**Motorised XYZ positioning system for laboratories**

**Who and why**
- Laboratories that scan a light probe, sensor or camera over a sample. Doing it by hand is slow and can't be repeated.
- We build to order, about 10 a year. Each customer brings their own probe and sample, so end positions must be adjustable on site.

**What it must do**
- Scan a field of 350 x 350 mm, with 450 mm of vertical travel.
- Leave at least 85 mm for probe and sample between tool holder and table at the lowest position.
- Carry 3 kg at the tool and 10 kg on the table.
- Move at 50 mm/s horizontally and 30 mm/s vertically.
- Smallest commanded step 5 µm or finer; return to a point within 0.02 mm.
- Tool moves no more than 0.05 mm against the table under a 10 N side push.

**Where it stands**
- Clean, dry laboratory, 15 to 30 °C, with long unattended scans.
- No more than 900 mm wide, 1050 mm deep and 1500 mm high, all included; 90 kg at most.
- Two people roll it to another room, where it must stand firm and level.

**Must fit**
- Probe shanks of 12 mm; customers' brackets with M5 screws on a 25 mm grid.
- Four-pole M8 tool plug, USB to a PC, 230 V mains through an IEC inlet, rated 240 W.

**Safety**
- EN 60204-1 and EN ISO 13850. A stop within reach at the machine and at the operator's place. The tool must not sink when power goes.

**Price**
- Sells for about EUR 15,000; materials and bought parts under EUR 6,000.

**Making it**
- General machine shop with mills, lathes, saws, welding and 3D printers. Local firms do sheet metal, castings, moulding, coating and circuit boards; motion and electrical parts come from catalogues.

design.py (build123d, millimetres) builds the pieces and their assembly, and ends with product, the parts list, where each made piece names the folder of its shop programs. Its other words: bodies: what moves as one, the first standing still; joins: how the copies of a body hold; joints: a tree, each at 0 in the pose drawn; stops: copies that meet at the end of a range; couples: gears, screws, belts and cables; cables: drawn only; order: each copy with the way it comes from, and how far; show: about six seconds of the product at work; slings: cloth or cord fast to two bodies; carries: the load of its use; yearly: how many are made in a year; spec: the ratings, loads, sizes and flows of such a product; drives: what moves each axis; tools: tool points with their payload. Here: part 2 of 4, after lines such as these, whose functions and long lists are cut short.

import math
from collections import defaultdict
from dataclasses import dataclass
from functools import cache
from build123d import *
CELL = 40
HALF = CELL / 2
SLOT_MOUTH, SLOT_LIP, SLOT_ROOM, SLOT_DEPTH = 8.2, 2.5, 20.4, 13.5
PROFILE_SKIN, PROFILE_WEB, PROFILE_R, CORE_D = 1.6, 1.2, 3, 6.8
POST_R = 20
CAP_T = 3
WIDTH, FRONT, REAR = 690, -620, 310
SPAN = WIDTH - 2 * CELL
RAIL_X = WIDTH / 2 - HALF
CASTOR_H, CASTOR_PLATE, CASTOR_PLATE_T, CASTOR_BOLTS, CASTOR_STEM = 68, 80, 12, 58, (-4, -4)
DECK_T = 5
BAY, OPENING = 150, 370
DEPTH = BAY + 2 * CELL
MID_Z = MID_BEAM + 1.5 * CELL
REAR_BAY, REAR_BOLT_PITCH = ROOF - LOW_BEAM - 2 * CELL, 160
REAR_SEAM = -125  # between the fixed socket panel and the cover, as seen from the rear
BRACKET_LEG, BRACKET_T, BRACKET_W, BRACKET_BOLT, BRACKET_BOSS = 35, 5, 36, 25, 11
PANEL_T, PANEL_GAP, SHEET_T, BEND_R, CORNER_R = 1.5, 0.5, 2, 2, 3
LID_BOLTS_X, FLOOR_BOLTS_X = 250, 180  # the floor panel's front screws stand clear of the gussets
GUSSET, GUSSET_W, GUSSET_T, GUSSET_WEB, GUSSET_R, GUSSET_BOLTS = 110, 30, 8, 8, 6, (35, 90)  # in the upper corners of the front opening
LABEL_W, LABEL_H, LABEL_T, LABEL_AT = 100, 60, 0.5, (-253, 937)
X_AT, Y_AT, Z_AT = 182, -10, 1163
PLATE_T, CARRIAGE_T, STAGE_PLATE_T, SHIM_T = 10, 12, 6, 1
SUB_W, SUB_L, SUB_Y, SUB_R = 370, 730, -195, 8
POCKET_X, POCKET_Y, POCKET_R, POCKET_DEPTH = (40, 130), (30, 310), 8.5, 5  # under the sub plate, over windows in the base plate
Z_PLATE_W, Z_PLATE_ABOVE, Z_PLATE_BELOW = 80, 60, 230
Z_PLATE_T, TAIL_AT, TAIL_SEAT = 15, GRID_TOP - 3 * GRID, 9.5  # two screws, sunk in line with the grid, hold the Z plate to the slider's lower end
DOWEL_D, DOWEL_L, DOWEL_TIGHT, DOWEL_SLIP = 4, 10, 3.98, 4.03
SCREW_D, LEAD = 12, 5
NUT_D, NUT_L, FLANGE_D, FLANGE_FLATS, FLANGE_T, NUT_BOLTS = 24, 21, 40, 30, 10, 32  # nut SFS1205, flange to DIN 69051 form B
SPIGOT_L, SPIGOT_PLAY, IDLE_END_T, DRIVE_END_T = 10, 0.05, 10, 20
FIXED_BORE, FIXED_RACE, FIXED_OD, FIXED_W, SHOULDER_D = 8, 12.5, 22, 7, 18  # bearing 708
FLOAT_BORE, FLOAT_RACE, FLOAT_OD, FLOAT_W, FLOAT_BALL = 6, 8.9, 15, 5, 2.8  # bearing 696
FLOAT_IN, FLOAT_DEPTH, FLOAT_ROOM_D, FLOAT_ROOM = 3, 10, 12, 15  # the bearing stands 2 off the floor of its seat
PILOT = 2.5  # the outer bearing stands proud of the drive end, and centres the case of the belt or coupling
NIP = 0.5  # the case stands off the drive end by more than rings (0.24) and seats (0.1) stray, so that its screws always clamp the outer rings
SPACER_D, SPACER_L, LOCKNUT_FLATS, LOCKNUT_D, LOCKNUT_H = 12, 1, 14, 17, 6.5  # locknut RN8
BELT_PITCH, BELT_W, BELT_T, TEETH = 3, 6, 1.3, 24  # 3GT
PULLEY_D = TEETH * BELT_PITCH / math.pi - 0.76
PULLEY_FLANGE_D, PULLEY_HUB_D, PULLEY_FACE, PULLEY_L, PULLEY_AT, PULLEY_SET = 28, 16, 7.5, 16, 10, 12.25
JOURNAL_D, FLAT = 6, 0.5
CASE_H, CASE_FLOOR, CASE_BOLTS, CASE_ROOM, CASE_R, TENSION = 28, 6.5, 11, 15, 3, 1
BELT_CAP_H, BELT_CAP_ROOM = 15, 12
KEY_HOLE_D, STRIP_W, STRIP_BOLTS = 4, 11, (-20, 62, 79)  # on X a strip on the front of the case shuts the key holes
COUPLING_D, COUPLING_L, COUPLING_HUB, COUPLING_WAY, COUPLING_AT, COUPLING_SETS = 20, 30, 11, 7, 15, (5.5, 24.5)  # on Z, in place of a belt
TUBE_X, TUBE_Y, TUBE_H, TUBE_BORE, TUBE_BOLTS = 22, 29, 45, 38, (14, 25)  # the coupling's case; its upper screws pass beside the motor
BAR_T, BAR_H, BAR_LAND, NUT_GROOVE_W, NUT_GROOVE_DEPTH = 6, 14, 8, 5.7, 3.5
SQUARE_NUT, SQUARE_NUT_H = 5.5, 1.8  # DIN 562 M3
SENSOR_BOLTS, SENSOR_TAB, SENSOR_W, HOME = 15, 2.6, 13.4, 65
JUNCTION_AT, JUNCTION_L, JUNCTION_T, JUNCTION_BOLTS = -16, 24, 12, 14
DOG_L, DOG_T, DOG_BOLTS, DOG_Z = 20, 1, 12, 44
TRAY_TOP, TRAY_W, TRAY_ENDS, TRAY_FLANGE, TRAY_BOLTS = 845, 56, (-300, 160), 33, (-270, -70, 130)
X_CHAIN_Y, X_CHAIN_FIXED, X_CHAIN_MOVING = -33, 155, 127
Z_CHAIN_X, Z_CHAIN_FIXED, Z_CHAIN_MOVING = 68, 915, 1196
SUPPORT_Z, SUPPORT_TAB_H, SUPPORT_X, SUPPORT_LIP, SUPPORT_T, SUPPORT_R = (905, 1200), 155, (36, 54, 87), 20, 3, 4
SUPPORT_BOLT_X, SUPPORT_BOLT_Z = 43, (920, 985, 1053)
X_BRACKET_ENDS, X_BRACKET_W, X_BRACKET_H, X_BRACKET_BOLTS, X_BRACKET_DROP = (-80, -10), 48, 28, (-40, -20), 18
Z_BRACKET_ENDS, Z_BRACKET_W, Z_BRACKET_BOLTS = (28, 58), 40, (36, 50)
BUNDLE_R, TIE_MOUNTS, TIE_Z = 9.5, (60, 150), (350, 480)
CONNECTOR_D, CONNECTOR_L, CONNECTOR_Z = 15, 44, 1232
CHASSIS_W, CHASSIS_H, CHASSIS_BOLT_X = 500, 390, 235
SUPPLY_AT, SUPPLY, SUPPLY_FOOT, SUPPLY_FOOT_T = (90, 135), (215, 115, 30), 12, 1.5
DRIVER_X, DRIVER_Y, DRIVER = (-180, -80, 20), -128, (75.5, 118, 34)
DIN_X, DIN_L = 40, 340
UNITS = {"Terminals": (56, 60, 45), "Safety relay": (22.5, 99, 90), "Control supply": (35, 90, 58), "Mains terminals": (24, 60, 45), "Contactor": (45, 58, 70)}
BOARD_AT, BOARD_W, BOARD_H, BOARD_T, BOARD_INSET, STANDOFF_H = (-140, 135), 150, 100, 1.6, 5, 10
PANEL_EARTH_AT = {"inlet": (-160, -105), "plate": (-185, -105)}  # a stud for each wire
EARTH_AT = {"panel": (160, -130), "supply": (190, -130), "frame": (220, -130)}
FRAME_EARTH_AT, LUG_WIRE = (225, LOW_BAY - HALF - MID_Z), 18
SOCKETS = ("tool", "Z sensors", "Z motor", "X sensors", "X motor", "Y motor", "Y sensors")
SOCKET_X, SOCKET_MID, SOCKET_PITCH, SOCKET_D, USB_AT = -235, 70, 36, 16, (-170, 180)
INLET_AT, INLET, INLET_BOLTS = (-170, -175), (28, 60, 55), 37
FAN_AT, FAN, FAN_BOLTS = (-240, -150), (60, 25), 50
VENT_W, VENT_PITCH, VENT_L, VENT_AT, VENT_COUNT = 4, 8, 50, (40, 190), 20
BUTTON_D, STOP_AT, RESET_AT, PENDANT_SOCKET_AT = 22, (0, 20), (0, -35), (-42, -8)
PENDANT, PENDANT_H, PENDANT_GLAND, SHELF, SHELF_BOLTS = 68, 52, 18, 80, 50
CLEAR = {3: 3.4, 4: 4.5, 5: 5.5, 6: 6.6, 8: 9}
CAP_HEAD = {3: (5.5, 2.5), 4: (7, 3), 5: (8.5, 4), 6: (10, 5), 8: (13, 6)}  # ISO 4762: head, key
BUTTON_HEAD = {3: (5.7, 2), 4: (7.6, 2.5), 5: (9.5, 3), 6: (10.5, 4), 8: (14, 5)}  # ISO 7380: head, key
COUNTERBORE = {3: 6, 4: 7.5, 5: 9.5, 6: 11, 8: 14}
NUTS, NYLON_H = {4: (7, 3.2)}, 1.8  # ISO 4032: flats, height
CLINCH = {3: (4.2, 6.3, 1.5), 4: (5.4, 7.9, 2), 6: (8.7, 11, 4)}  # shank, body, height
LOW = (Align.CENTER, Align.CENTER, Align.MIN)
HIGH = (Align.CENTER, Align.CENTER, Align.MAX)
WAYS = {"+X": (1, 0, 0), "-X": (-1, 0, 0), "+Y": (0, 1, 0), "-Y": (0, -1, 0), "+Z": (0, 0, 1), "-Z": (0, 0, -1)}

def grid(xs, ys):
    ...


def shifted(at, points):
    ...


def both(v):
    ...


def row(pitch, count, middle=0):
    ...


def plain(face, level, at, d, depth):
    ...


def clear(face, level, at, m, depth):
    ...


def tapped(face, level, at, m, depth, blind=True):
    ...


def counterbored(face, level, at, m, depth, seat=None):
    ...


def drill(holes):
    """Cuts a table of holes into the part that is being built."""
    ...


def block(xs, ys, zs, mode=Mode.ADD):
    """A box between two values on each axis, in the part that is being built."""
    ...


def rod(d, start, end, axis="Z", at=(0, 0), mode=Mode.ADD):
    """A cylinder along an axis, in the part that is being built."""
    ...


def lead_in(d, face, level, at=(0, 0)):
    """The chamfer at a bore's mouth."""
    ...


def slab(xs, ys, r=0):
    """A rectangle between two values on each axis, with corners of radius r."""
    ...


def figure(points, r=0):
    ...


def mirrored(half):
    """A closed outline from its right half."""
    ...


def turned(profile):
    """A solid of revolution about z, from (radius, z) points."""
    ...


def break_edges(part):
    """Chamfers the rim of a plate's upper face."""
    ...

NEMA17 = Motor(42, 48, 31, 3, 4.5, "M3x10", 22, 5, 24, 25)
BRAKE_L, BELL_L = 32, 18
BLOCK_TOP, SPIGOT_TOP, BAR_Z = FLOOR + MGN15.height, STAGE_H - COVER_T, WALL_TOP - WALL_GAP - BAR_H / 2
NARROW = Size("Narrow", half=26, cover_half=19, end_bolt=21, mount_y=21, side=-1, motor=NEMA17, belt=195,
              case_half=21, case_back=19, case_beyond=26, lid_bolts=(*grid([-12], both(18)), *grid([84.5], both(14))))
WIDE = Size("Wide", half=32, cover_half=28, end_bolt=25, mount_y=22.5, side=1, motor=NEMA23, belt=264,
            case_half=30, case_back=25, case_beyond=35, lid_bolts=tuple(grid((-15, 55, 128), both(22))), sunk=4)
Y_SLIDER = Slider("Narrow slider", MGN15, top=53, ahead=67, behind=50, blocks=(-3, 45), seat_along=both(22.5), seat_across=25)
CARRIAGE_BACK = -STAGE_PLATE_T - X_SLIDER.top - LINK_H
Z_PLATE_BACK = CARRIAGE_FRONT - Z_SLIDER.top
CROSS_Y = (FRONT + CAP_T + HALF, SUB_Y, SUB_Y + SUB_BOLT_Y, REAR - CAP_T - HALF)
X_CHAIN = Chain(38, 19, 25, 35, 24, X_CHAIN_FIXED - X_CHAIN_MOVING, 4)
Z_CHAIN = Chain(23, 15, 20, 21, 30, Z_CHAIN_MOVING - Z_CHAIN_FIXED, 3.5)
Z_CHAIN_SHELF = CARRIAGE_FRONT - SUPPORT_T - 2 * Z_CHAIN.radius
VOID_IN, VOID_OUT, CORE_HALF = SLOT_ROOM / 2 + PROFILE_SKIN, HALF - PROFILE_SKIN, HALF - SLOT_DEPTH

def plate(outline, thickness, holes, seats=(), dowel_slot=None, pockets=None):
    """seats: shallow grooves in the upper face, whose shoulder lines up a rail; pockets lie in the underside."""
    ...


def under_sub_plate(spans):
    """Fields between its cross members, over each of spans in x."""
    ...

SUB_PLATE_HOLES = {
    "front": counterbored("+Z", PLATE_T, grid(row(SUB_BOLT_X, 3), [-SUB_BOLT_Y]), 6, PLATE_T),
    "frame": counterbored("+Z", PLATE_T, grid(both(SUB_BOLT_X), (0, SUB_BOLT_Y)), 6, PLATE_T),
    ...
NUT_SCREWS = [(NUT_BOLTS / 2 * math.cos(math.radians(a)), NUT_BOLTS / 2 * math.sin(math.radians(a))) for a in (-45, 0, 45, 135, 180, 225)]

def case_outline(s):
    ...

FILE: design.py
def case_room(s):
    half = s.motor.bolts / 2 + COUNTERBORE[s.motor.m] / 2 + 0.1
    start, end = s.centres - half - TENSION, s.centres + half + TENSION
    return figure([(-CASE_ROOM - 1, CASE_ROOM), (-CASE_ROOM - 1, -CASE_ROOM), (start, -CASE_ROOM), (start, -half), (end, -half),
                   (end, half), (start, half), (start, CASE_ROOM)])


def case_pocket(s):
    with BuildSketch() as pocket:
        add(case_room(s))
        steps = [v for v in pocket.vertices() if v.X > 0 and abs(abs(v.Y) - CASE_ROOM) < 0.01]
        fillet([v for v in pocket.vertices() if v not in steps], CASE_R + 0.2)
    return pocket.sketch


def motor_seat(s, past=0):
    """Runs out through the case's end and both sides."""
    return slab((s.centres - s.case_half - TENSION, s.centres + s.case_beyond + past), both(s.case_half + past))


def motor_bolts(s):
    return grid(row(s.motor.bolts, 2, s.centres), both(s.motor.bolts / 2))


def motor_slots(s):
    """The motor slides in these to tension the belt."""
    with BuildSketch() as room:
        with Locations((s.centres, 0)):
            SlotCenterToCenter(2 * TENSION, s.motor.pilot + 0.1)
        with Locations(*motor_bolts(s)):
            SlotCenterToCenter(2 * TENSION, CLEAR[s.motor.m])
    return room.sketch


KEY_Z = PULLEY_AT + PULLEY_SET


def case_holes(s):
    """A narrow case has key holes in both walls, since one of them faces the sub plate."""
    keys = grid((0, s.centres), [KEY_Z])
    holes = {"end": counterbored("+Z", CASE_FLOOR, grid(both(CASE_BOLTS), both(CASE_BOLTS)), 3, CASE_FLOOR),
             "lid": tapped("+Z", CASE_H, s.lid_bolts, 3, 8),
             "key": plain("-Y", -s.case_half, keys, KEY_HOLE_D, s.case_half - CASE_ROOM + 1)}
    if s is WIDE:
        return holes | {"strip": tapped("-Y", -s.case_half, grid(STRIP_BOLTS, [KEY_Z]), 3, 5.5)}
    return holes | {"upper key": plain("+Y", s.case_half, keys, KEY_HOLE_D, s.case_half - CASE_ROOM + 1)}


def belt_case(s):
    """Holds the fixed bearings in, and carries the motor. The screw's axis is z."""
    with BuildPart() as p:
        extrude(case_outline(s), CASE_H)
        extrude(Plane.XY.offset(CASE_FLOOR) * case_pocket(s), CASE_H, dir=(0, 0, 1), mode=Mode.SUBTRACT)
        extrude(motor_slots(s), CASE_FLOOR, mode=Mode.SUBTRACT)
        if s.sunk:
            extrude(motor_seat(s), s.sunk, mode=Mode.SUBTRACT)
        rod(SHOULDER_D, 0, CASE_FLOOR, mode=Mode.SUBTRACT)
        rod(FIXED_OD, 0, PILOT - NIP, mode=Mode.SUBTRACT)
        lead_in(FIXED_OD, "-Z", 0)
        drill(case_holes(s))
    return p.part


def make_narrow_belt_case():
    return belt_case(NARROW)


def make_wide_belt_case():
    return belt_case(WIDE)


BELT_CAP_POCKET = slab((-CASE_ROOM, NARROW.centres + CASE_ROOM), both(CASE_ROOM - 2), 5)
BELT_CAP_HOLES = {"case": clear("-Z", 0, NARROW.lid_bolts, 3, BELT_CAP_H)}


def make_belt_cap():
    with BuildPart() as p:
        extrude(case_outline(NARROW), BELT_CAP_H)
        break_edges(p)
        extrude(BELT_CAP_POCKET, BELT_CAP_ROOM, mode=Mode.SUBTRACT)
        drill(BELT_CAP_HOLES)
    return p.part


TUBE_OUTLINE = slab(both(TUBE_X), both(TUBE_Y), 2)
TUBE_SCREWS = grid(both(TUBE_BOLTS[0]), both(TUBE_BOLTS[1]))
COUPLING_CASE_HOLES = {
    "end": counterbored("+Z", CASE_FLOOR, grid(both(CASE_BOLTS), both(CASE_BOLTS)), 3, CASE_FLOOR),
    "plate": tapped("+Z", TUBE_H, TUBE_SCREWS, 3, 8),
    "key": plain("-Y", -TUBE_Y, grid([0], [COUPLING_AT + z for z in COUPLING_SETS]), KEY_HOLE_D, TUBE_Y - TUBE_BORE / 2 + 1)}
MOTOR_PLATE_HOLES = {
    "pilot": plain("+Z", PLATE_T, [(0, 0)], NEMA17.pilot + 0.1, PLATE_T),
    "motor": counterbored("-Z", 0, grid(both(NEMA17.bolts / 2), both(NEMA17.bolts / 2)), 3, PLATE_T),
    "case": clear("+Z", PLATE_T, TUBE_SCREWS, 3, PLATE_T)}


def make_coupling_case():
    """Holds the Z screw's fixed bearings in, and carries the motor in line with it."""
    with BuildPart() as p:
        extrude(TUBE_OUTLINE, TUBE_H, dir=(0, 0, 1))
        rod(TUBE_BORE, CASE_FLOOR, TUBE_H, mode=Mode.SUBTRACT)
        rod(SHOULDER_D, 0, CASE_FLOOR, mode=Mode.SUBTRACT)
        rod(FIXED_OD, 0, PILOT - NIP, mode=Mode.SUBTRACT)
        lead_in(FIXED_OD, "-Z", 0)
        drill(COUPLING_CASE_HOLES)
    return p.part


def make_motor_plate():
    return plate(TUBE_OUTLINE, PLATE_T, MOTOR_PLATE_HOLES)


SPACER_BORE = FIXED_BORE + 0.1


def make_bearing_spacer():
    with BuildPart() as p:
        Cylinder(SPACER_D / 2, SPACER_L, align=LOW)
        Hole(SPACER_BORE / 2)
    return p.part


# ================================================================ laser-cut pieces, lying on z = 0
def blank(outline, holes=(), vents=()):
    """holes: (diameter, points); vents: (length between centres, width, angle, points)."""
    with BuildSketch() as s:
        add(outline)
        for d, points in holes:
            with Locations(*points):
                Circle(d / 2, mode=Mode.SUBTRACT)
        for length, width, angle, points in vents:
            with Locations(*points):
                SlotCenterToCenter(length, width, rotation=angle, mode=Mode.SUBTRACT)
    return s.sketch


def sheet(flat, thickness):
    with BuildPart() as p:
        extrude(flat, thickness, dir=(0, 0, 1))
    return p.part


DECK_BOLTS = [*grid(row(RAIL_X, 3), (CROSS_Y[0], CROSS_Y[-1])), *grid(both(RAIL_X), [-HALF]), (-RAIL_X, -305), (RAIL_X, -275)]
DECK_NUTS = shifted((0, SUB_Y), SUB_PLATE_HOLES["front"].at)


def base_plate_flat():
    """Notched on each side for the posts and the tie between them."""
    x, notch = WIDTH / 2, SPAN / 2 - PANEL_GAP
    with BuildSketch() as s:
        add(figure(mirrored([(x, FRONT), (x, -PANEL_GAP), (notch, -PANEL_GAP), (notch, DEPTH + PANEL_GAP), (x, DEPTH + PANEL_GAP), (x, REAR)]), 2))
        with Locations((0, SUB_Y)):
            add(under_sub_plate([both(POCKET_X[1])]), mode=Mode.SUBTRACT)
    return blank(s.sketch, [(CLEAR[6], DECK_BOLTS + shifted((0, SUB_Y), SUB_PLATE_HOLES["frame"].at)), (CLINCH[6][0], DECK_NUTS)])


def make_base_plate():
    return sheet(base_plate_flat(), DECK_T)


def panel_outline(w, h):
    return slab(both(w / 2 - PANEL_GAP), both(h / 2 - PANEL_GAP), 1)


def panel_bolts(w, h):
    """One at each corner, and on a wide panel one more in the middle of top and bottom."""
    x, y = w / 2 - BRACKET_BOSS, h / 2 - BRACKET_BOSS
    return grid(row(x, 3) if w > BAY else both(x), both(y))


def rear_bolts(side):
    """For the part of the rear opening on one side of its seam: one at each corner, and two more along the post."""
    edge, seam = side * (SPAN / 2 - BRACKET_BOSS), REAR_SEAM + side * BRACKET_BOSS
    return grid((edge, seam), both(REAR_BAY / 2 - BRACKET_BOSS)) + grid([edge], row(REAR_BOLT_PITCH, 2))


def rear_outline(side):
    return slab((REAR_SEAM + side * PANEL_GAP, side * (SPAN / 2 - PANEL_GAP)), both(REAR_BAY / 2 - PANEL_GAP), 1)


def front_panel_flat():
    return blank(panel_outline(SPAN, BAY), [(CLEAR[5], panel_bolts(SPAN, BAY))])


def side_panel_flat():
    return blank(panel_outline(BAY, BAY), [(CLEAR[5], panel_bolts(BAY, BAY))])


def button_panel_flat():
    return blank(side_panel_flat(), [(BUTTON_D + 0.3, [STOP_AT, RESET_AT]), (SOCKET_D + 0.3, [PENDANT_SOCKET_AT])])


SOCKET_AT = dict(zip(SOCKETS, grid([SOCKET_X], row(-SOCKET_PITCH, len(SOCKETS), SOCKET_MID))))
SOCKET_KINDS = {kind: [at for name, at in SOCKET_AT.items() if ("motor" in name) == (kind == "Motor")] for kind in ("Motor", "Signal")}
FAN_HOLES = shifted(FAN_AT, grid(both(FAN_BOLTS / 2), both(FAN_BOLTS / 2)))
INLET_HOLES = shifted(INLET_AT, grid(both(INLET_BOLTS / 2), [0]))


def socket_panel_flat():
    """Stays on the machine, with all that has a lead."""
    with BuildSketch() as s:
        add(rear_outline(-1))
        with Locations(INLET_AT):
            RectangleRounded(INLET[0] + 0.5, INLET[1] + 0.5, 0.5, mode=Mode.SUBTRACT)
    return blank(s.sketch,
                 [(CLEAR[5], rear_bolts(-1)), (SOCKET_D + 0.3, [*SOCKET_AT.values(), USB_AT]), (CLEAR[4], FAN_HOLES),
                  (CLINCH[3][0], INLET_HOLES), (4, PANEL_EARTH_AT.values())],
                 [(VENT_L, VENT_W, 90, shifted(FAN_AT, grid(row(VENT_PITCH, 5), [0])))])


def rear_panel_flat():
    """The cover of the electrics: it carries nothing, and comes off with no lead to undo."""
    return blank(rear_outline(1), [(CLEAR[5], rear_bolts(1))], [(VENT_L, VENT_W, 90, shifted(VENT_AT, grid(row(VENT_PITCH, VENT_COUNT), [0])))])


LID_BOLTS = grid(both(LID_BOLTS_X), both(DEPTH / 2 - HALF))
FLOOR_BOLTS = grid(both(FLOOR_BOLTS_X), [DEPTH / 2 - HALF]) + grid(both(LID_BOLTS_X), [HALF - DEPTH / 2])  # seen from below: the front is +y


def top_panel_flat():
    return blank(slab(both(WIDTH / 2), both(DEPTH / 2), POST_R), [(CLEAR[5], LID_BOLTS)])


def floor_panel_flat():
    """Notched at its front corners for the gussets."""
    x, y, gap = SPAN / 2 - PANEL_GAP, DEPTH / 2 - 10, 2 * PANEL_GAP
    notch_x, notch_y = SPAN / 2 - GUSSET - gap, DEPTH / 2 - HALF - GUSSET_W / 2 - gap
    return blank(figure(mirrored([(x, -y), (x, notch_y), (notch_x, notch_y), (notch_x, y)]), 2), [(CLEAR[5], FLOOR_BOLTS)])


def label_flat():
    return slab(both(LABEL_W / 2), both(LABEL_H / 2), 1)


def belt_lid_flat():
    return blank(case_outline(WIDE), [(CLEAR[3], WIDE.lid_bolts)])


def case_strip_flat():
    return blank(slab((-WIDE.case_back + 1, WIDE.centres + WIDE.case_beyond - 1), both(STRIP_W / 2), 1), [(CLEAR[3], grid(STRIP_BOLTS, [0]))])


def dog_flat():
    """Hangs from a wing of the slider into the sensors' slots; the origin is between its screws."""
    return blank(slab(both(DOG_L / 2), (BAR_Z + 2 - DOG_Z, 5), 1), [(CLEAR[3], grid(both(DOG_BOLTS / 2), [0]))])


def shim_flat():
    """Ground to the gap between the Y slider and the top of the risers, within 0.01, so that inner and outer rails do not fight."""
    return blank(slab(both(Y_SLIDER.seat_along[1] + 6), both(4.5), 1), [(CLEAR[4], grid(Y_SLIDER.seat_along, [0]))])


SUPPLY_BOLTS, DRIVER_BOLTS = grid(both((SUPPLY[0] + SUPPLY_FOOT) / 2), both(25)), grid([0], both(56))
BOARD_BOLTS = [p for p in grid(row(BOARD_W / 2 - BOARD_INSET, 3), row(BOARD_H / 2 - BOARD_INSET, 3)) if any(p)]
CHASSIS_BOLTS = grid(both(CHASSIS_BOLT_X), both(CELL))
DIN_BOLTS = grid(both(DIN_L / 2 - 12), [0])
DRIVER_HOLES = [p for x in DRIVER_X for p in shifted((x, DRIVER_Y), DRIVER_BOLTS)]
SUPPLY_HOLES = shifted(SUPPLY_AT, SUPPLY_BOLTS)


def electrics_plate_flat():
    return blank(slab(both(CHASSIS_W / 2), both(CHASSIS_H / 2), 4),
                 [(CLEAR[5], CHASSIS_BOLTS + shifted((DIN_X, 0), DIN_BOLTS)), (CLINCH[4][0], DRIVER_HOLES + SUPPLY_HOLES),
                  (CLINCH[3][0], shifted(BOARD_AT, BOARD_BOLTS)), (4, EARTH_AT.values())])


def make_front_panel():
    return sheet(front_panel_flat(), PANEL_T)


def make_side_panel():
    return sheet(side_panel_flat(), PANEL_T)


def make_button_panel():
    return sheet(button_panel_flat(), SHEET_T)


def make_socket_panel():
    return sheet(socket_panel_flat(), SHEET_T)


def make_rear_panel():
    return sheet(rear_panel_flat(), PANEL_T)


def make_top_panel():
    return sheet(top_panel_flat(), PANEL_T)


def make_floor_panel():
    return sheet(floor_panel_flat(), PANEL_T)


def make_label():
    return sheet(label_flat(), LABEL_T)


def make_belt_lid():
    return sheet(belt_lid_flat(), SHEET_T)


def make_case_strip():
    return sheet(case_strip_flat(), PANEL_T)


def make_dog():
    return sheet(dog_flat(), DOG_T)


def make_narrow_shim():
    return sheet(shim_flat(), SHIM_T)


def make_electrics_plate():
    return sheet(electrics_plate_flat(), SHEET_T)


def make_controller_board():
    return sheet(blank(slab(both(BOARD_W / 2), both(BOARD_H / 2)), [(3.2, BOARD_BOLTS)]), BOARD_T)


# ================================================================ bent pieces
@dataclass(frozen=True)
class Angle:
    """One bend along x. The outer faces are z = 0 (the base, along +y) and y = 0 (the flange, along +z)."""
    ends: tuple
    base: tuple  # its outline beyond the bend, from the first end to the second
    flange: float
    base_holes: tuple  # (diameter, points)
    flange_holes: tuple
    t: float = SHEET_T
    r: float = BEND_R

    zone = property(lambda s: s.r + s.t)


def leg(a, beyond, holes):
    """The flat of an angle on one side of its bend, with its free corners rounded."""
    with BuildSketch() as s:
        add(figure([(a.ends[0], a.zone), *beyond, (a.ends[1], a.zone)]))
        fillet([v for v in s.vertices() if v.Y > a.zone + 1], CORNER_R)
    return blank(s.sketch, holes)


def angle(a):
    with BuildPart() as p:
        extrude(leg(a, a.base, a.base_holes), a.t, dir=(0, 0, 1))
        extrude(Plane.XZ * leg(a, square_base(a.ends, a.flange), a.flange_holes), a.t, dir=(0, 1, 0))
        with BuildSketch(Plane.YZ.offset(a.ends[0])):
            with Locations((a.zone, a.zone)):
                Circle(a.zone)
                Circle(a.r, mode=Mode.SUBTRACT)
            Rectangle(a.zone, a.zone, align=Align.MIN, mode=Mode.INTERSECT)
        extrude(amount=a.ends[1] - a.ends[0])
    return p.part


def square_base(ends, width):
    return tuple(grid(ends, [width]))


TRAY = Angle(TRAY_ENDS, square_base(TRAY_ENDS, TRAY_W), TRAY_FLANGE,
             ((CLINCH[3][0], grid([X_CHAIN_FIXED - u for u in X_CHAIN.bolts], [-X_CHAIN_Y])),),
             ((CLEAR[5], grid(TRAY_BOLTS, [TRAY_TOP - MID_Z - CELL])),))
X_BRACKET = Angle(tuple(-x for x in X_BRACKET_ENDS[::-1]), square_base([-x for x in X_BRACKET_ENDS[::-1]], X_BRACKET_W), X_BRACKET_H,
                  ((CLINCH[3][0], grid([X_AT - X_CHAIN_MOVING + u for u in X_CHAIN.bolts], [X_CHAIN_Y - CARRIAGE_BACK])),),
                  ((CLEAR[4], grid([-x for x in X_BRACKET_BOLTS], [X_BRACKET_DROP])),))
SUPPORT_TAB, SUPPORT_STRIP = SUPPORT_X[2] - SUPPORT_X[0], SUPPORT_X[2] - SUPPORT_X[1]
SUPPORT = Angle(SUPPORT_Z, ((SUPPORT_Z[0], SUPPORT_TAB), (SUPPORT_Z[0] + SUPPORT_TAB_H, SUPPORT_TAB),
                            (SUPPORT_Z[0] + SUPPORT_TAB_H + SUPPORT_TAB - SUPPORT_STRIP, SUPPORT_STRIP), (SUPPORT_Z[1], SUPPORT_STRIP)), SUPPORT_LIP,
                ((CLINCH[3][0], grid([Z_CHAIN_FIXED + u for u in Z_CHAIN.bolts], [SUPPORT_X[2] - Z_CHAIN_X])),
                 (CLEAR[4], grid(SUPPORT_BOLT_Z, [SUPPORT_X[2] - SUPPORT_BOLT_X]))), (), SUPPORT_T, SUPPORT_R)
Z_BRACKET_BACK = Z_CHAIN_SHELF + SHEET_T
Z_BRACKET = Angle(tuple(-z for z in Z_BRACKET_ENDS[::-1]), square_base([-z for z in Z_BRACKET_ENDS[::-1]], Z_BRACKET_W),
                  Z_BRACKET_BACK - Z_PLATE_BACK + Z_PLATE_T,
                  ((CLINCH[3][0], grid([Z_AT - Z_CHAIN_MOVING - u for u in Z_CHAIN.bolts], [Z_CHAIN_X - Z_PLATE_W / 2])),),
                  ((CLEAR[3], grid([-z for z in Z_BRACKET_BOLTS], [Z_BRACKET_BACK - Z_PLATE_BACK + Z_PLATE_T / 2])),))
PENDANT_SHELF = Angle(both(SHELF / 2), square_base(both(SHELF / 2), SHELF), TRAY_FLANGE, (), ((CLEAR[5], grid(both(SHELF_BOLTS / 2), [HALF])),))


def make_pendant_shelf():
    return angle(PENDANT_SHELF)


def make_chain_tray():
    return angle(TRAY)


def make_x_chain_bracket():
    return angle(X_BRACKET)


def make_chain_support():
    return angle(SUPPORT)


def make_z_chain_bracket():
    return angle(Z_BRACKET)


# ================================================================ bought: fasteners
def hexagon(flats, start, end, mode=Mode.ADD):
    with BuildSketch(Plane.XY.offset(start)) as s:
        RegularPolygon(flats / 2, 6, major_radius=False)
    extrude(s.sketch, end - start, dir=(0, 0, 1), mode=mode)


def shank(m, length):
    tip = min(0.12 * m, 0.6)
    return [(0, -length), (m / 2 - tip, -length), (m / 2, tip - length)]


def make_cap_screw(m, length):
    head, key = CAP_HEAD[m]
    with BuildPart() as p:
        add(turned([*shank(m, length), (m / 2, 0), (head / 2, 0), (head / 2, 0.9 * m), (0.45 * head, m), (0, m)]))
        hexagon(key, 0.45 * m, m, Mode.SUBTRACT)
    return p.part


def make_button_screw(m, length):
    (head, key), high = BUTTON_HEAD[m], 0.55 * m
    with BuildPart() as p:
        with BuildSketch(Plane.XZ):
            with BuildLine():
                Polyline((0.2 * head, high), (0, high), *shank(m, length), (m / 2, 0), (head / 2, 0), (head / 2, 0.15 * high))
                RadiusArc((head / 2, 0.15 * high), (0.2 * head, high), -0.6 * head)
            make_face()
        revolve(axis=Axis.Z)
        hexagon(key, 0.25 * high, high, Mode.SUBTRACT)
    return p.part


def make_serrated_screw(m, length):
    """Flanged button head; the teeth under its flange are left off"""
    with BuildPart() as p:
        add(make_button_screw(m, length))
        add(make_ring(m, 2.36 * m, 0.2 * m))
    return p.part


def make_countersunk_screw(m, length):
    with BuildPart() as p:
        add(turned([*shank(m, length), (m / 2, -0.62 * m), (1.12 * m, 0), (0, 0)]))
        hexagon(BUTTON_HEAD[m][1], -0.44 * m, 0, Mode.SUBTRACT)
    return p.part


def make_set_screw(m, length):
    with BuildPart() as p:
        add(turned([*shank(m, length), (m / 2, 0), (0, 0)]))
        hexagon(m / 2, -0.65 * m, 0, Mode.SUBTRACT)
    return p.part


def make_nut(m, flats, height):
    corner = flats / math.sqrt(3)
    with BuildPart() as p:
        hexagon(flats, 0, height)
        add(turned([(m / 2, 0), (flats / 2, 0), (corner + 0.1, 0.1 * m), (corner + 0.1, height - 0.1 * m), (flats / 2, height), (m / 2, height)]), mode=Mode.INTERSECT)
    return p.part


def make_square_nut():
    with BuildPart() as p:
        Box(SQUARE_NUT, SQUARE_NUT, SQUARE_NUT_H, align=LOW)
        Hole(3 / 2)
    return p.part


def make_ring(bore, outside, height):
    with BuildPart() as p:
        Cylinder(outside / 2, height, align=LOW)
        Hole(bore / 2)
    return p.part


def make_dowel():
    with BuildPart() as p:
        Cylinder(DOWEL_D / 2, DOWEL_L, align=LOW)
        chamfer(p.edges().filter_by(GeomType.CIRCLE), 0.4)
    return p.part


SLOT_NUT_DEPTH, SLIDING_NUT_H = 7, 8


def make_slot_nut(m):
    """Hammer nut: drops into the slot and turns across it; its spring, drawn as a tube, stands on the slot's floor and keeps it in place.
    The profile's face is z = 0; the slot runs along x."""
    with BuildPart() as p:
        block(both(3.95), both(8), (-SLOT_NUT_DEPTH, -SLOT_LIP))
        rod(7.9, -SLOT_DEPTH, -0.5)
        rod(6.7, -SLOT_DEPTH, -SLOT_NUT_DEPTH, mode=Mode.SUBTRACT)
        Hole(m / 2)
    return p.part


def make_sliding_nut():
    """M8; goes in from the end of a slot."""
    with BuildPart() as p:
        block(both(10), both(8), (-SLOT_LIP - SLIDING_NUT_H, -SLOT_LIP))
        Hole(4)
    return p.part


def make_lock_nut(m):
    """ISO 10511, with its nylon ring."""
    flats, height = NUTS[m]
    with BuildPart() as p:
        add(make_nut(m, flats, height))
        add(turned([(m / 2, height), (0.47 * flats, height), (0.4 * flats, height + NYLON_H), (m / 2, height + NYLON_H)]))
    return p.part


def make_clinch_nut(m):
    neck, outside, height = CLINCH[m]
    return turned([(m / 2, -0.9), (neck / 2, -0.9), (neck / 2, 0), (outside / 2, 0), (outside / 2, height), (m / 2, height)])


def make_stud():
    return turned([(0, 0), (2, 0), (2, 11.5), (1.5, 12), (0, 12)])


# ================================================================ bought: frame parts
def make_corner_bracket():
    with BuildPart() as p:
        block((0, BRACKET_LEG), (0, BRACKET_T), both(BRACKET_W / 2))
        block((0, BRACKET_T), (0, BRACKET_LEG), both(BRACKET_W / 2))
        block((0, BRACKET_BOSS), (0, BRACKET_BOSS), both(BRACKET_W / 2))
        rod(10, *both(BRACKET_W / 2), at=(BRACKET_BOSS, BRACKET_BOSS))
        for z in both(BRACKET_W / 2 - 2):
            extrude(Plane.XY.offset(z) * figure([(0, 0), (BRACKET_LEG, 0), (BRACKET_LEG, BRACKET_T), (BRACKET_T, BRACKET_LEG), (0, BRACKET_LEG)]), 2, both=True)
        rod(5, *both(BRACKET_W / 2), at=(BRACKET_BOSS, BRACKET_BOSS), mode=Mode.SUBTRACT)
        for axis in "XY":
            rod(CLEAR[6], 0, BRACKET_T, axis, (BRACKET_BOLT, 0), Mode.SUBTRACT)
    return p.part


def make_end_cap():
    """Its barbed peg holds in the core; two pins in the corner hollows keep it square."""
    root, crest = CORE_D / 2 - 0.5, CORE_D / 2 + 0.04  # the barbs as they lie squeezed in the core
    barbs = [(r, z + up) for z in (-9, -6, -3) for r, up in ((root, 0), (crest, 1.5), (crest, 2.5), (root, 2.5))]
    with BuildPart() as p:
        extrude(slab(both(HALF), both(HALF), PROFILE_R), CAP_T)
        break_edges(p)
        add(turned([(0, -9), *barbs, (root, 0), (0, 0)]))
        for corner in both((VOID_IN + VOID_OUT) / 2):
            rod(VOID_OUT - VOID_IN - 0.3, -5, 0, at=(corner, corner))
    return p.part


WHEEL_D, WHEEL_W, WHEEL_AT, PAD_D, PAD_AT = 42, 20, (30, 22), 34, -12


def make_castor_housing():
    """Levelling castor with an M12 stem, standing on its pad."""
    with BuildPart() as p:
        add(turned([(0, 16), (30, 16), (30, 32), (25, 54), (22, 58), (0, 58)]))
        extrude(Plane.XZ * figure([(0, 16), (42, 16), (44, 36), (24, 56), (0, 56)], 3), 16, both=True)
        rod(44, 58, CASTOR_H - 6)
        hexagon(24, CASTOR_H - 6, CASTOR_H)
        rod(12, CASTOR_H, CASTOR_H + 14)
        rod(WHEEL_D + 4, *both(WHEEL_W / 2 + 0.5), "Y", WHEEL_AT, Mode.SUBTRACT)
        rod(6, -40, 40, "Y", WHEEL_AT, Mode.SUBTRACT)
        rod(12, 0, 45, at=(PAD_AT, 0), mode=Mode.SUBTRACT)
    return p.part


def make_castor_wheel():
    with BuildPart() as p:
        rod(WHEEL_D, *both(WHEEL_W / 2), "Y", WHEEL_AT)
        fillet(p.edges().filter_by(GeomType.CIRCLE), 3)
        rod(6, -16, 16, "Y", WHEEL_AT)
    return p.part


def make_castor_pad():
    with BuildPart() as p:
        rod(PAD_D, 0, 10, at=(PAD_AT, 0))
        rod(12, 10, 45, at=(PAD_AT, 0))
    return p.part


# ================================================================ bought: guides and drive train
def rail_section(g, grow=0):
    half, top, neck = g.rail_w / 2 + grow, g.rail_h + grow, 0.65 * g.rail_h
    return figure(mirrored([(half, -grow), (half, neck - 1.5), (half - 1, neck - 0.5), (half - 1, neck + 0.5), (half, neck + 1.5), (half, top - 0.5), (half - 0.5, top)]))


def rail_holes(g, us):
    return counterbored("+Z", g.rail_h, grid(us, [0]), g.rail_m, g.rail_h, g.rail_seat)


def make_rail(g, length):
    with BuildPart() as p:
        extrude(Plane.YZ * rail_section(g), length / 2, both=True)
        drill({"screws": rail_holes(g, g.holes(length))})
    return p.part


def make_block(g):
    """A ball block, with the end caps that hold its wipers."""
    with BuildPart() as p:
        block(both(g.block_l / 2), both(g.block_w / 2 - 0.3), (g.under, g.height - 0.5))
        block(both(g.block_l / 2 - 6.5), both(g.block_w / 2), (g.under, g.height))
        extrude(Plane.YZ * rail_section(g, 0.04), g.block_l, both=True, mode=Mode.SUBTRACT)
        drill({"screws": plain("+Z", g.height, g.bolts([0]), g.block_m, g.block_depth)})
    return p.part


FIXED_AT = DRIVE_END_T + PILOT - 2 * FIXED_W
LOCKNUT_AT = DRIVE_END_T + PILOT + SPACER_L
CASE_AT = DRIVE_END_T + NIP
JOURNAL_AT = CASE_AT + PULLEY_AT
CIRCLIP_BORE, CIRCLIP_T = 5.7, 0.7


def float_at(stage):
    return SPIGOT_L - FLOAT_IN - FLOAT_W - stage.length


def make_ball_screw(stage):
    """Along z, with its ends machined; the ball track is left plain"""
    r, start, end = FLOAT_BORE / 2, float_at(stage), JOURNAL_AT + PULLEY_L
    with BuildPart() as p:
        add(turned([(0, start - 3), (r - 0.5, start - 3), (r, start - 2.5), (r, start - CIRCLIP_T - 0.05), (CIRCLIP_BORE / 2, start - CIRCLIP_T - 0.05),
                    (CIRCLIP_BORE / 2, start), (r, start), (r, start + FLOAT_W), (r + 1, start + FLOAT_W), (r + 1, start + FLOAT_W + 2),
                    (SCREW_D / 2, start + FLOAT_W + 2), (SCREW_D / 2, FIXED_AT), (FIXED_BORE / 2, FIXED_AT), (FIXED_BORE / 2, JOURNAL_AT),
                    (JOURNAL_D / 2, JOURNAL_AT), (JOURNAL_D / 2, end - 0.5), (JOURNAL_D / 2 - 0.5, end), (0, end)]))
        block(both(JOURNAL_D), (-JOURNAL_D, FLAT - JOURNAL_D / 2), (JOURNAL_AT + 8, end), Mode.SUBTRACT)
    return p.part


def make_ball_nut():
    with BuildPart() as p:
        rod(FLANGE_D, -FLANGE_T, 0)
        block(both(FLANGE_D), both(FLANGE_FLATS / 2), (-FLANGE_T, 0), Mode.INTERSECT)
        rod(NUT_D, 0, NUT_L)
        Hole((SCREW_D + 0.06) / 2)
        drill({"slider": clear("+Z", 0, NUT_SCREWS, 4, FLANGE_T)})
    return p.part


def make_outer_ring(inner, outside, width):
    """A bearing's outer ring, drawn in one with its balls and cage"""
    r, land = inner / 2 + 0.05, outside / 2 - 0.1 * outside
    return turned([(r, 0.3), (land, 0.3), (land, 0), (outside / 2, 0), (outside / 2, width), (land, width), (land, width - 0.3), (r, width - 0.3)])

def make_floating_ring(outer):
    """The balls lie in the inner ring's deep groove, and so take the outer ring along in its seat."""
    with BuildPart() as p:
        add(make_outer_ring(FLOAT_RACE, FLOAT_OD, FLOAT_W) if outer else make_ring(FLOAT_BORE, FLOAT_RACE, FLOAT_W))
        with Locations((0, 0, FLOAT_W / 2)):
            Torus((FLOAT_BORE + FLOAT_OD) / 4, FLOAT_BALL / 2 + (0 if outer else 0.05), mode=Mode.ADD if outer else Mode.SUBTRACT)
    return p.part


def make_locknut():
    """Square, with turned corners; its own locking screw is left off"""
    with BuildPart() as p:
        add(make_ring(FIXED_BORE, LOCKNUT_D, LOCKNUT_H))
        Box(LOCKNUT_FLATS, LOCKNUT_FLATS, LOCKNUT_H, align=LOW, mode=Mode.INTERSECT)
    return p.part


def make_circlip():
    with BuildPart() as p:
        add(make_ring(CIRCLIP_BORE, 8.4, CIRCLIP_T))
        block((0, 5), both(0.5), (0, CIRCLIP_T), Mode.SUBTRACT)
    return p.part


def make_pulley(bore):
    with BuildPart() as p:
        with BuildSketch(Plane.XY.offset(1)):
            Circle(PULLEY_D / 2)
            with PolarLocations(PULLEY_D / 2 - 0.25, TEETH):
                Circle(0.85, mode=Mode.SUBTRACT)
        extrude(amount=PULLEY_FACE)
        for z in (0, PULLEY_FACE + 1):
            rod(PULLEY_FLANGE_D, z, z + 1)
        rod(PULLEY_HUB_D, PULLEY_FACE + 2, PULLEY_L)
        Hole(bore / 2)
        for axis in "XY":
            rod(3, -PULLEY_HUB_D, 0, axis, (0, PULLEY_SET), Mode.SUBTRACT)
    return p.part


def make_coupling():
    """Jaw coupling, drawn in one with its star; the screw's hub is at z = 0."""
    far = COUPLING_L - COUPLING_HUB
    with BuildPart() as p:
        rod(COUPLING_D, 0, COUPLING_L)
        for d, start, end in ((JOURNAL_D, 0, COUPLING_HUB), (COUPLING_WAY, COUPLING_HUB, far), (NEMA17.shaft, far, COUPLING_L)):
            rod(d, start, end, mode=Mode.SUBTRACT)
        for z in COUPLING_SETS:
            for axis in "XY":
                rod(3, -COUPLING_D, 0, axis, (0, z), Mode.SUBTRACT)
    return p.part


def make_belt(s):
    """The belt's back; its teeth are left off"""
    with BuildPart() as p:
        with BuildSketch():
            with Locations((s.centres / 2, 0)):
                SlotCenterToCenter(s.centres, PULLEY_D + 2 * BELT_T)
                SlotCenterToCenter(s.centres, PULLEY_D, mode=Mode.SUBTRACT)
        extrude(amount=BELT_W)
    return p.part


def motor_can(m, start, end):
    """A length of a stepper motor's housing, whose front face is z = 0."""
    with BuildPart() as p:
        block(both(m.frame / 2), both(m.frame / 2), (start, end))
        chamfer(p.edges().filter_by(Axis.Z), 0.07 * m.frame)
        if end == 0:
            rod(m.pilot, 0, 2)
            drill({"flange": plain("+Z", 0, grid(both(m.bolts / 2), both(m.bolts / 2)), m.m, m.depth)})
        rod(m.rotor + 0.4, 8 - m.length, -8, mode=Mode.SUBTRACT)
        rod(m.shaft + 0.06, 2 - m.length, 2, mode=Mode.SUBTRACT)
    return p.part


PLUG_AT = 10


def make_stator(m, plug, front=0, brake=0):
    """With its plugged lead on one side, and the spring-applied brake behind, if it has one."""
    with BuildPart() as p:
        add(motor_can(m, -m.length, -front))
        if brake:
            rod(m.frame - 1, -m.length - brake, -m.length)
        with Locations(Vector(WAYS[plug]) * (m.frame / 2) + Vector(0, 0, PLUG_AT - m.length)):
            Box(14, 14, 12)
    return p.part


def make_motor_bell(m):
    return motor_can(m, -BELL_L, 0)


def make_rotor(m):
    with BuildPart() as p:
        rod(m.shaft, 2.5 - m.length, m.shaft_l)
        rod(m.rotor, 8.05 - m.length, -8.05)
        block(both(m.shaft), (-m.shaft, FLAT - m.shaft / 2), (PULLEY_AT, m.shaft_l), Mode.SUBTRACT)
    return p.part


def make_sensor():
    """Slotted photo sensor, lying on z = 0, with its slot open toward +y."""
    with BuildPart() as p:
        block(both(11), both(3.5), (0, SENSOR_TAB))
        block(both(3.5), both(BAR_H / 2), (0, SENSOR_W))
        block(both(4), (0, BAR_H), (SENSOR_W / 2 - 3, SENSOR_W / 2 + 3), Mode.SUBTRACT)
        drill({"bar": clear("+Z", SENSOR_TAB, grid(both(SENSOR_BOLTS / 2), [0]), 3, SENSOR_TAB)})
    return p.part


JUNCTION_HOLES = {"body": counterbored("+Z", JUNCTION_T, grid(both(JUNCTION_BOLTS / 2), [0]), 3, JUNCTION_T, 6)}


def make_junction():
    with BuildPart() as p:
        extrude(slab(both(JUNCTION_L / 2), both(BAR_H / 2), 2), JUNCTION_T)
        drill(JUNCTION_HOLES)
    return p.part


def chain_pin(c, k):
    run, low = k * c.pitch, c.height / 2
    turn = min(max((run - c.loop) / c.radius, 0), math.pi)
    past = max(run - c.loop - math.pi * c.radius, 0)
    return Vector(min(run, c.loop) + c.radius * math.sin(turn) - past, 0, low + c.radius * (1 - math.cos(turn)))


CHAIN_TAB = 2


def make_chain(c):
    """Links with overlapping cheeks and two crossbars; the end links have a tab with two holes instead, and their combs are left off"""
    links = []
    for k in range(c.links):
        a, b = chain_pin(c, k), chain_pin(c, k + 1)
        end, inset, length = k in (0, c.links - 1), 0.6 * (k % 2), (b - a).length
        with BuildPart() as link:
            for side in both(1):
                with BuildSketch(Plane.XZ.offset(side * (c.width - c.cheek - inset) / 2)):
                    SlotCenterToCenter(length, c.height - inset)
                extrude(amount=(c.cheek - inset) / 2, both=True)
            across = both(c.width / 2 - 1)
            if end:
                z = -c.height / 2 if k == 0 else c.height / 2 - CHAIN_TAB
                block(both(length / 2), across, (z, z + CHAIN_TAB))
                drill({"tab": clear("+Z", z + CHAIN_TAB, grid(both(c.pitch / 4), [0]), 3, CHAIN_TAB)})
            else:
                for z in both(c.height / 2 - 1.4):
                    block(both(0.22 * c.pitch), across, (z - 1, z + 1))
        links.append(Plane((a + b) / 2, x_dir=b - a, z_dir=(b - a).cross(Vector(0, 1, 0))) * link.part)
    with BuildPart() as p:
        add(links)
    return p.part


TOOL_SOCKET_HOLES = {"plate": counterbored("+Z", 10, grid(both(6), [0]), 3, 10, 3.5)}


def make_tool_socket():
    """Four-pole M8 socket in a block; the probe's plug goes in at -x."""
    with BuildPart() as p:
        block(both(13), both(5), (0, 10))
        rod(8, -19, -13, "X", (0, 5))
        rod(5.5, -19, -14, "X", (0, 5), Mode.SUBTRACT)
        drill(TOOL_SOCKET_HOLES)
    return p.part


TIE_MOUNT_T, BUNDLE_OFF = 3, 15.5


def make_tie_mount():
    """A screwed saddle with its cable tie; the bundle runs along x."""
    with BuildPart() as p:
        block((-7, 16), both(7), (0, TIE_MOUNT_T))
        block((8, 16), both(5), (0, BUNDLE_OFF - BUNDLE_R))
        rod(2 * BUNDLE_R + 2.4, 10, 14.5, "X", (0, BUNDLE_OFF))
        rod(2 * BUNDLE_R, 8, 16, "X", (0, BUNDLE_OFF), Mode.SUBTRACT)
        drill({"screw": clear("+Z", TIE_MOUNT_T, [(0, 0)], 5, TIE_MOUNT_T)})
    return p.part


def make_clip(d, off):
    """Self-adhesive; the cable runs along x, so far off the face."""
    with BuildPart() as p:
        block(both(8), both(d / 2 + 1.5), (0, 1))
        block(both(3), both(d / 4), (0, off))
        rod(d + 2, -3, 3, "X", (0, off))
        rod(d, -8, 8, "X", (0, off), Mode.SUBTRACT)
        block(both(4), both(d / 4), (off, off + d), Mode.SUBTRACT)
    return p.part


def make_connector():
    """A round plug in its coupler, on a 5 mm cable along z."""
    r, end = CONNECTOR_D / 2, CONNECTOR_L / 2
    return turned([(2.5, -end), (4, -end), (r - 1, 8 - end), (r - 1, -6), (r, -6), (r, 6), (r - 1, 6), (r - 1, end - 8), (4, end), (2.5, end)])


DROP_X, DROP_Y = HALF + 3.7, (-15, -8)  # the Y cables, from the axis of the rear post


def make_cable_tie():
    """Round the right rear post and the two cables beside it."""
    with BuildPart() as p:
        with BuildSketch() as inside:
            add(figure([(-HALF, -HALF), (DROP_X + 3.7, -HALF), (DROP_X + 3.7, -4), (HALF, 8), (8, HALF), (-HALF, HALF)]))
            Circle(POST_R)
        outside = offset(inside.sketch, 1.2, mode=Mode.PRIVATE)
        extrude(outside, 4.5)
        extrude(inside.sketch, 4.5, mode=Mode.SUBTRACT)
    return p.part


# ================================================================ bought: electrical units
def make_power_supply():
    length, width, height = SUPPLY
    with BuildPart() as p:
        Box(length, width, height, align=LOW)
        block((length / 2 - 16, length / 2), both(width / 2 - 2), (8, height), Mode.SUBTRACT)
        block((length / 2 - 14, length / 2 - 1), both(44), (8, 22))
        block(both(length / 2 + SUPPLY_FOOT), both(35), (0, SUPPLY_FOOT_T))
        drill({"feet": clear("+Z", SUPPLY_FOOT_T, SUPPLY_BOLTS, 4, SUPPLY_FOOT_T)})
        for y in row(10, 9):
            block((-90, 60), (y - 2, y + 2), (height - 1, height), Mode.SUBTRACT)
    return p.part


DRIVER_FOOT = 4


def make_driver():
    width, length, height = DRIVER
    with BuildPart() as p:
        Box(width, length, DRIVER_FOOT, align=LOW)
        block((-width / 2, width / 2 - 12), both(length / 2 - 9), (DRIVER_FOOT, height))
        for ys in ((-46, -14), (10, 44)):
            block((width / 2 - 12, width / 2), ys, (DRIVER_FOOT, 24))
        drill({"foot": clear("+Z", DRIVER_FOOT, DRIVER_BOLTS, 4, DRIVER_FOOT)})
        for _, y in DRIVER_BOLTS:
            block(both(CLEAR[4] / 2), (y, 2 * y), (0, DRIVER_FOOT), Mode.SUBTRACT)
    return p.part


DIN_H = 7.5


def make_mounting_rail():
    """EN 60715, 35 x 7.5"""
    with BuildPart() as p:
        extrude(Plane.YZ * figure(mirrored([(13.5, 0), (13.5, DIN_H - 1), (17.5, DIN_H - 1), (17.5, DIN_H), (12.5, DIN_H), (12.5, 1)])), DIN_L / 2, both=True)
        drill({"screws": clear("+Z", 1, DIN_BOLTS, 5, 1)})
    return p.part


def rail_unit(width, length, height):
    """A housing that clips on the mounting rail."""
    with BuildPart() as p:
        block(both(width / 2), both(length / 2), (DIN_H - 3, height))
        block(both(width), both(17.5), (DIN_H - 1, DIN_H), Mode.SUBTRACT)
        block(both(width), both(16), (0, DIN_H), Mode.SUBTRACT)
    return p.part


def make_safety_relay():
    return rail_unit(*UNITS["Safety relay"])


def make_control_supply():
    return rail_unit(*UNITS["Control supply"])


def make_contactor():
    return rail_unit(*UNITS["Contactor"])


TERMINAL_PITCH = 8


def terminal_row(width, length, height):
    with BuildPart() as p:
        add(rail_unit(width, length, height))
        for x in row(TERMINAL_PITCH, width // TERMINAL_PITCH - 1):
            block((x - 0.3, x + 0.3), both(length), (height - 4, height), Mode.SUBTRACT)
    return p.part


def make_terminals():
    return terminal_row(*UNITS["Terminals"])


def make_mains_terminals():
    return terminal_row(*UNITS["Mains terminals"])


LUG_T, LUG_H, TOOTHED_T = 1, 5, 0.5


def make_toothed_washer():
    with BuildPart() as p:
        add(make_ring(4.3, 8, TOOTHED_T))
        with PolarLocations(4, 10):
            Box(1.6, 0.7, TOOTHED_T, align=LOW, mode=Mode.SUBTRACT)
    return p.part


def make_earth_lug(m, eye):
    with BuildPart() as p:
        rod(eye, 0, LUG_T)
        block((0, LUG_WIRE), both(2.5), (0, LUG_T))
        block((LUG_WIRE - 7, LUG_WIRE + 4), both(2.5), (0, LUG_H))
        Hole((m + 0.3) / 2)
    return p.part


def make_mains_inlet():
    """IEC C14, with switch, fuse and filter; the panel's outer face is z = 0."""
    with BuildPart() as p:
        extrude(slab(both(23), both(34), 4), 2.5)
        Box(*INLET, align=HIGH)
        extrude(figure([(-12, -26), (12, -26), (12, -14), (7, -9), (-7, -9), (-12, -14)]), 15, both=True, mode=Mode.SUBTRACT)
        block(both(10), (10, 24), (2.5, 6))
        drill({"panel": clear("+Z", 2.5, grid(both(INLET_BOLTS / 2), [0]), 3, 2.5)})
    return p.part


def make_fan():
    size, depth = FAN
    with BuildPart() as p:
        extrude(slab(both(size / 2), both(size / 2), 4), depth)
        Hole(size / 2 - 1.5)
        rod(26, 0, depth - 2)
        with PolarLocations(size / 4 + 5, 4):
            Box(size / 2 - 11, 3, 2, align=LOW)
        with Locations((0, 0, depth / 2)), PolarLocations(size / 4 + 4.5, 7):
            Box(16, 1.2, 18, rotation=(45, 0, 0))
        drill({"panel": clear("+Z", depth, grid(both(FAN_BOLTS / 2), both(FAN_BOLTS / 2)), 4, depth)})
    return p.part


SOCKET_L, SOCKET_FLANGE, PLUG_RISE, PLUG_REACH = 20, 3, 25, 22


def make_socket(usb=False):
    """M12 panel socket, or a USB B socket in the same shell."""
    with BuildPart() as p:
        hexagon(19, 0, SOCKET_FLANGE)
        rod(SOCKET_D, -12, 0)
        rod(13, -SOCKET_L, -12)
        if usb:
            block(both(4.2), both(4), (-7, SOCKET_FLANGE), Mode.SUBTRACT)
        else:
            rod(12, -5, SOCKET_FLANGE, mode=Mode.SUBTRACT)
    return p.part


def make_plug():
    """Angled M12 plug; its cable leaves along -x."""
    with BuildPart() as p:
        rod(12, -4, SOCKET_FLANGE)
        rod(15, SOCKET_FLANGE, 13)
        rod(13, 13, PLUG_RISE + 6)
        rod(11, -PLUG_REACH, 0, "X", (0, PLUG_RISE))
    return p.part


BUTTON_L = 40


def make_button(mushroom):
    head = [(10, 5), (10, 14), (20, 14), (20, 20), (14, 26), (0, 27)] if mushroom else [(11, 5), (11, 8), (0, 8)]
    return turned([(0, -BUTTON_L), (10, -BUTTON_L), (10, -12), (BUTTON_D / 2, -12), (BUTTON_D / 2, 0), (14.5, 0), (14.5, 5), *head])


def make_pendant_box():
    """Stands on z = 0, with the gland of its lead toward +y."""
    with BuildPart() as p:
        extrude(slab(both(PENDANT / 2), both(PENDANT / 2), 6), PENDANT_H)
        chamfer(p.faces().sort_by(Axis.Z)[-1].edges(), 2)
        rod(16, PENDANT / 2, PENDANT / 2 + PENDANT_GLAND, "Y", (0, PENDANT_H / 2))
        rod(BUTTON_D, PENDANT_H - BUTTON_L, PENDANT_H, mode=Mode.SUBTRACT)
    return p.part


# ================================================================ where each copy stands, and the order of assembly
places, bodies, joins = defaultdict(list), defaultdict(list), []
joints, stops, couples, drives, cables = [], [], [], [], []
UP, DOWN, LEFT, RIGHT, FORE, AFT = (WAYS[k] for k in ("+Z", "-Z", "-X", "+X", "-Y", "+Y"))
FLIP = Rot(180, 0, 0)


def frame(origin, x, z):
    return Location(Plane(origin, x_dir=x, z_dir=z))


def facing_front(x, y, z):
    return frame((x, y, z), RIGHT, FORE)


def point(on, *p):
    return tuple(round(v, 3) for v in (on * Pos(*p)).position)


def way(on, direction=UP):
    return tuple(round(v, 4) + 0.0 for v in (on * Pos(*direction)).position - on.position)


def on_face(on, points, z=0):
    return [on * Pos(x, y, z) for x, y in points]


def place(piece, spots, body="frame"):
    """Records copies of a piece, and gives their names."""
    names = []
    for spot in spots if isinstance(spots, list) else [spots]:
        places[piece].append(spot)
        names.append(f"{piece}-{len(places[piece])}")
    bodies[body] += names
    return names


class Bench:
    """The steps of one assembly, in their order. What is put on it belongs to its body, unless another is named."""

    def __init__(self, name, body="frame"):
        self.name, self.body, self.steps = name, body, []

    def step(self, names, direction=None, travel=60, **how):
        self.steps.append({"put": names, **({"from": direction, "travel": travel} if direction else {}), **how})
        return names

    def put(self, piece, spots, direction=None, travel=60, body=None, **how):
        return self.step(place(piece, spots, body or self.body), direction, travel, **how)

    def drive(self, piece, spots, body=None, travel=None):
        """Screws, nuts and pins, each along its own axis. On the stages, and on all that they move, screws go in with medium threadlocker."""
        names, lots = place(piece, spots, body or self.body), defaultdict(list)
        for name, spot in zip(names, spots):
            lots[way(spot)].append(name)
        for direction, lot in lots.items():
            self.step(lot, direction, travel or float(piece.rpartition("x")[2]) + 2)
        return names

    def press(self, piece, spots, into, body=None, travel=12):
        names = self.drive(piece, spots, body, travel)
        joins.extend([name, into, "press"] for name in names)
        return names

    def glue(self, piece, spots, onto, body=None):
        names = self.drive(piece, spots, body, 12)
        joins.extend([name, onto, "glue"] for name in names)
        return names

    def slot_nuts(self, m, spots, along):
        """A sprung hammer nut in the slot under each of spots, which lie on the profile's face; along: the way the slot runs."""
        for spot in spots:
            at, out = point(spot, 0, 0, 0), way(spot)
            self.put(f"Slot nut M{m}", frame(at, along, out), out, 15, turn={"at": at, "axis": out, "angle": 90})

    def mount(self, other, direction, travel=80):
        self.steps.append({"group": other.name, "steps": other.steps})
        self.step(["@" + other.name], direction, travel)


def cable(d, finish, *path):
    """A cable through corners, which are rounded. A body's name holds for the points after it; a fourth number is a corner's radius."""
    body, corners = "frame", []
    for item in path:
        if isinstance(item, str):
            body = item
        else:
            corners.append((body, Vector(*item[:3]), item[3] if len(item) > 3 else 3.5 * d))
    legs = [(b[1] - a[1]).normalized() for a, b in zip(corners, corners[1:])]
    through = [(corners[0][0], corners[0][1], legs[0])]
    for (body, corner, radius), before, after in zip(corners[1:-1], legs, legs[1:]):
        cut = radius * math.tan(math.radians(before.get_angle(after)) / 2)
        for p, heading in ((corner - before * cut, before), (corner + after * cut, after)):
            if (p - through[-1][1]).length > 0.5:
                through.append((body, p, heading))
    through.append((corners[-1][0], corners[-1][1], legs[-1]))
    cables.append({"d": d, "finish": finish, "through": [[b, [round(v, 2) for v in p], [round(v, 4) for v in h]] for b, p, h in through]})
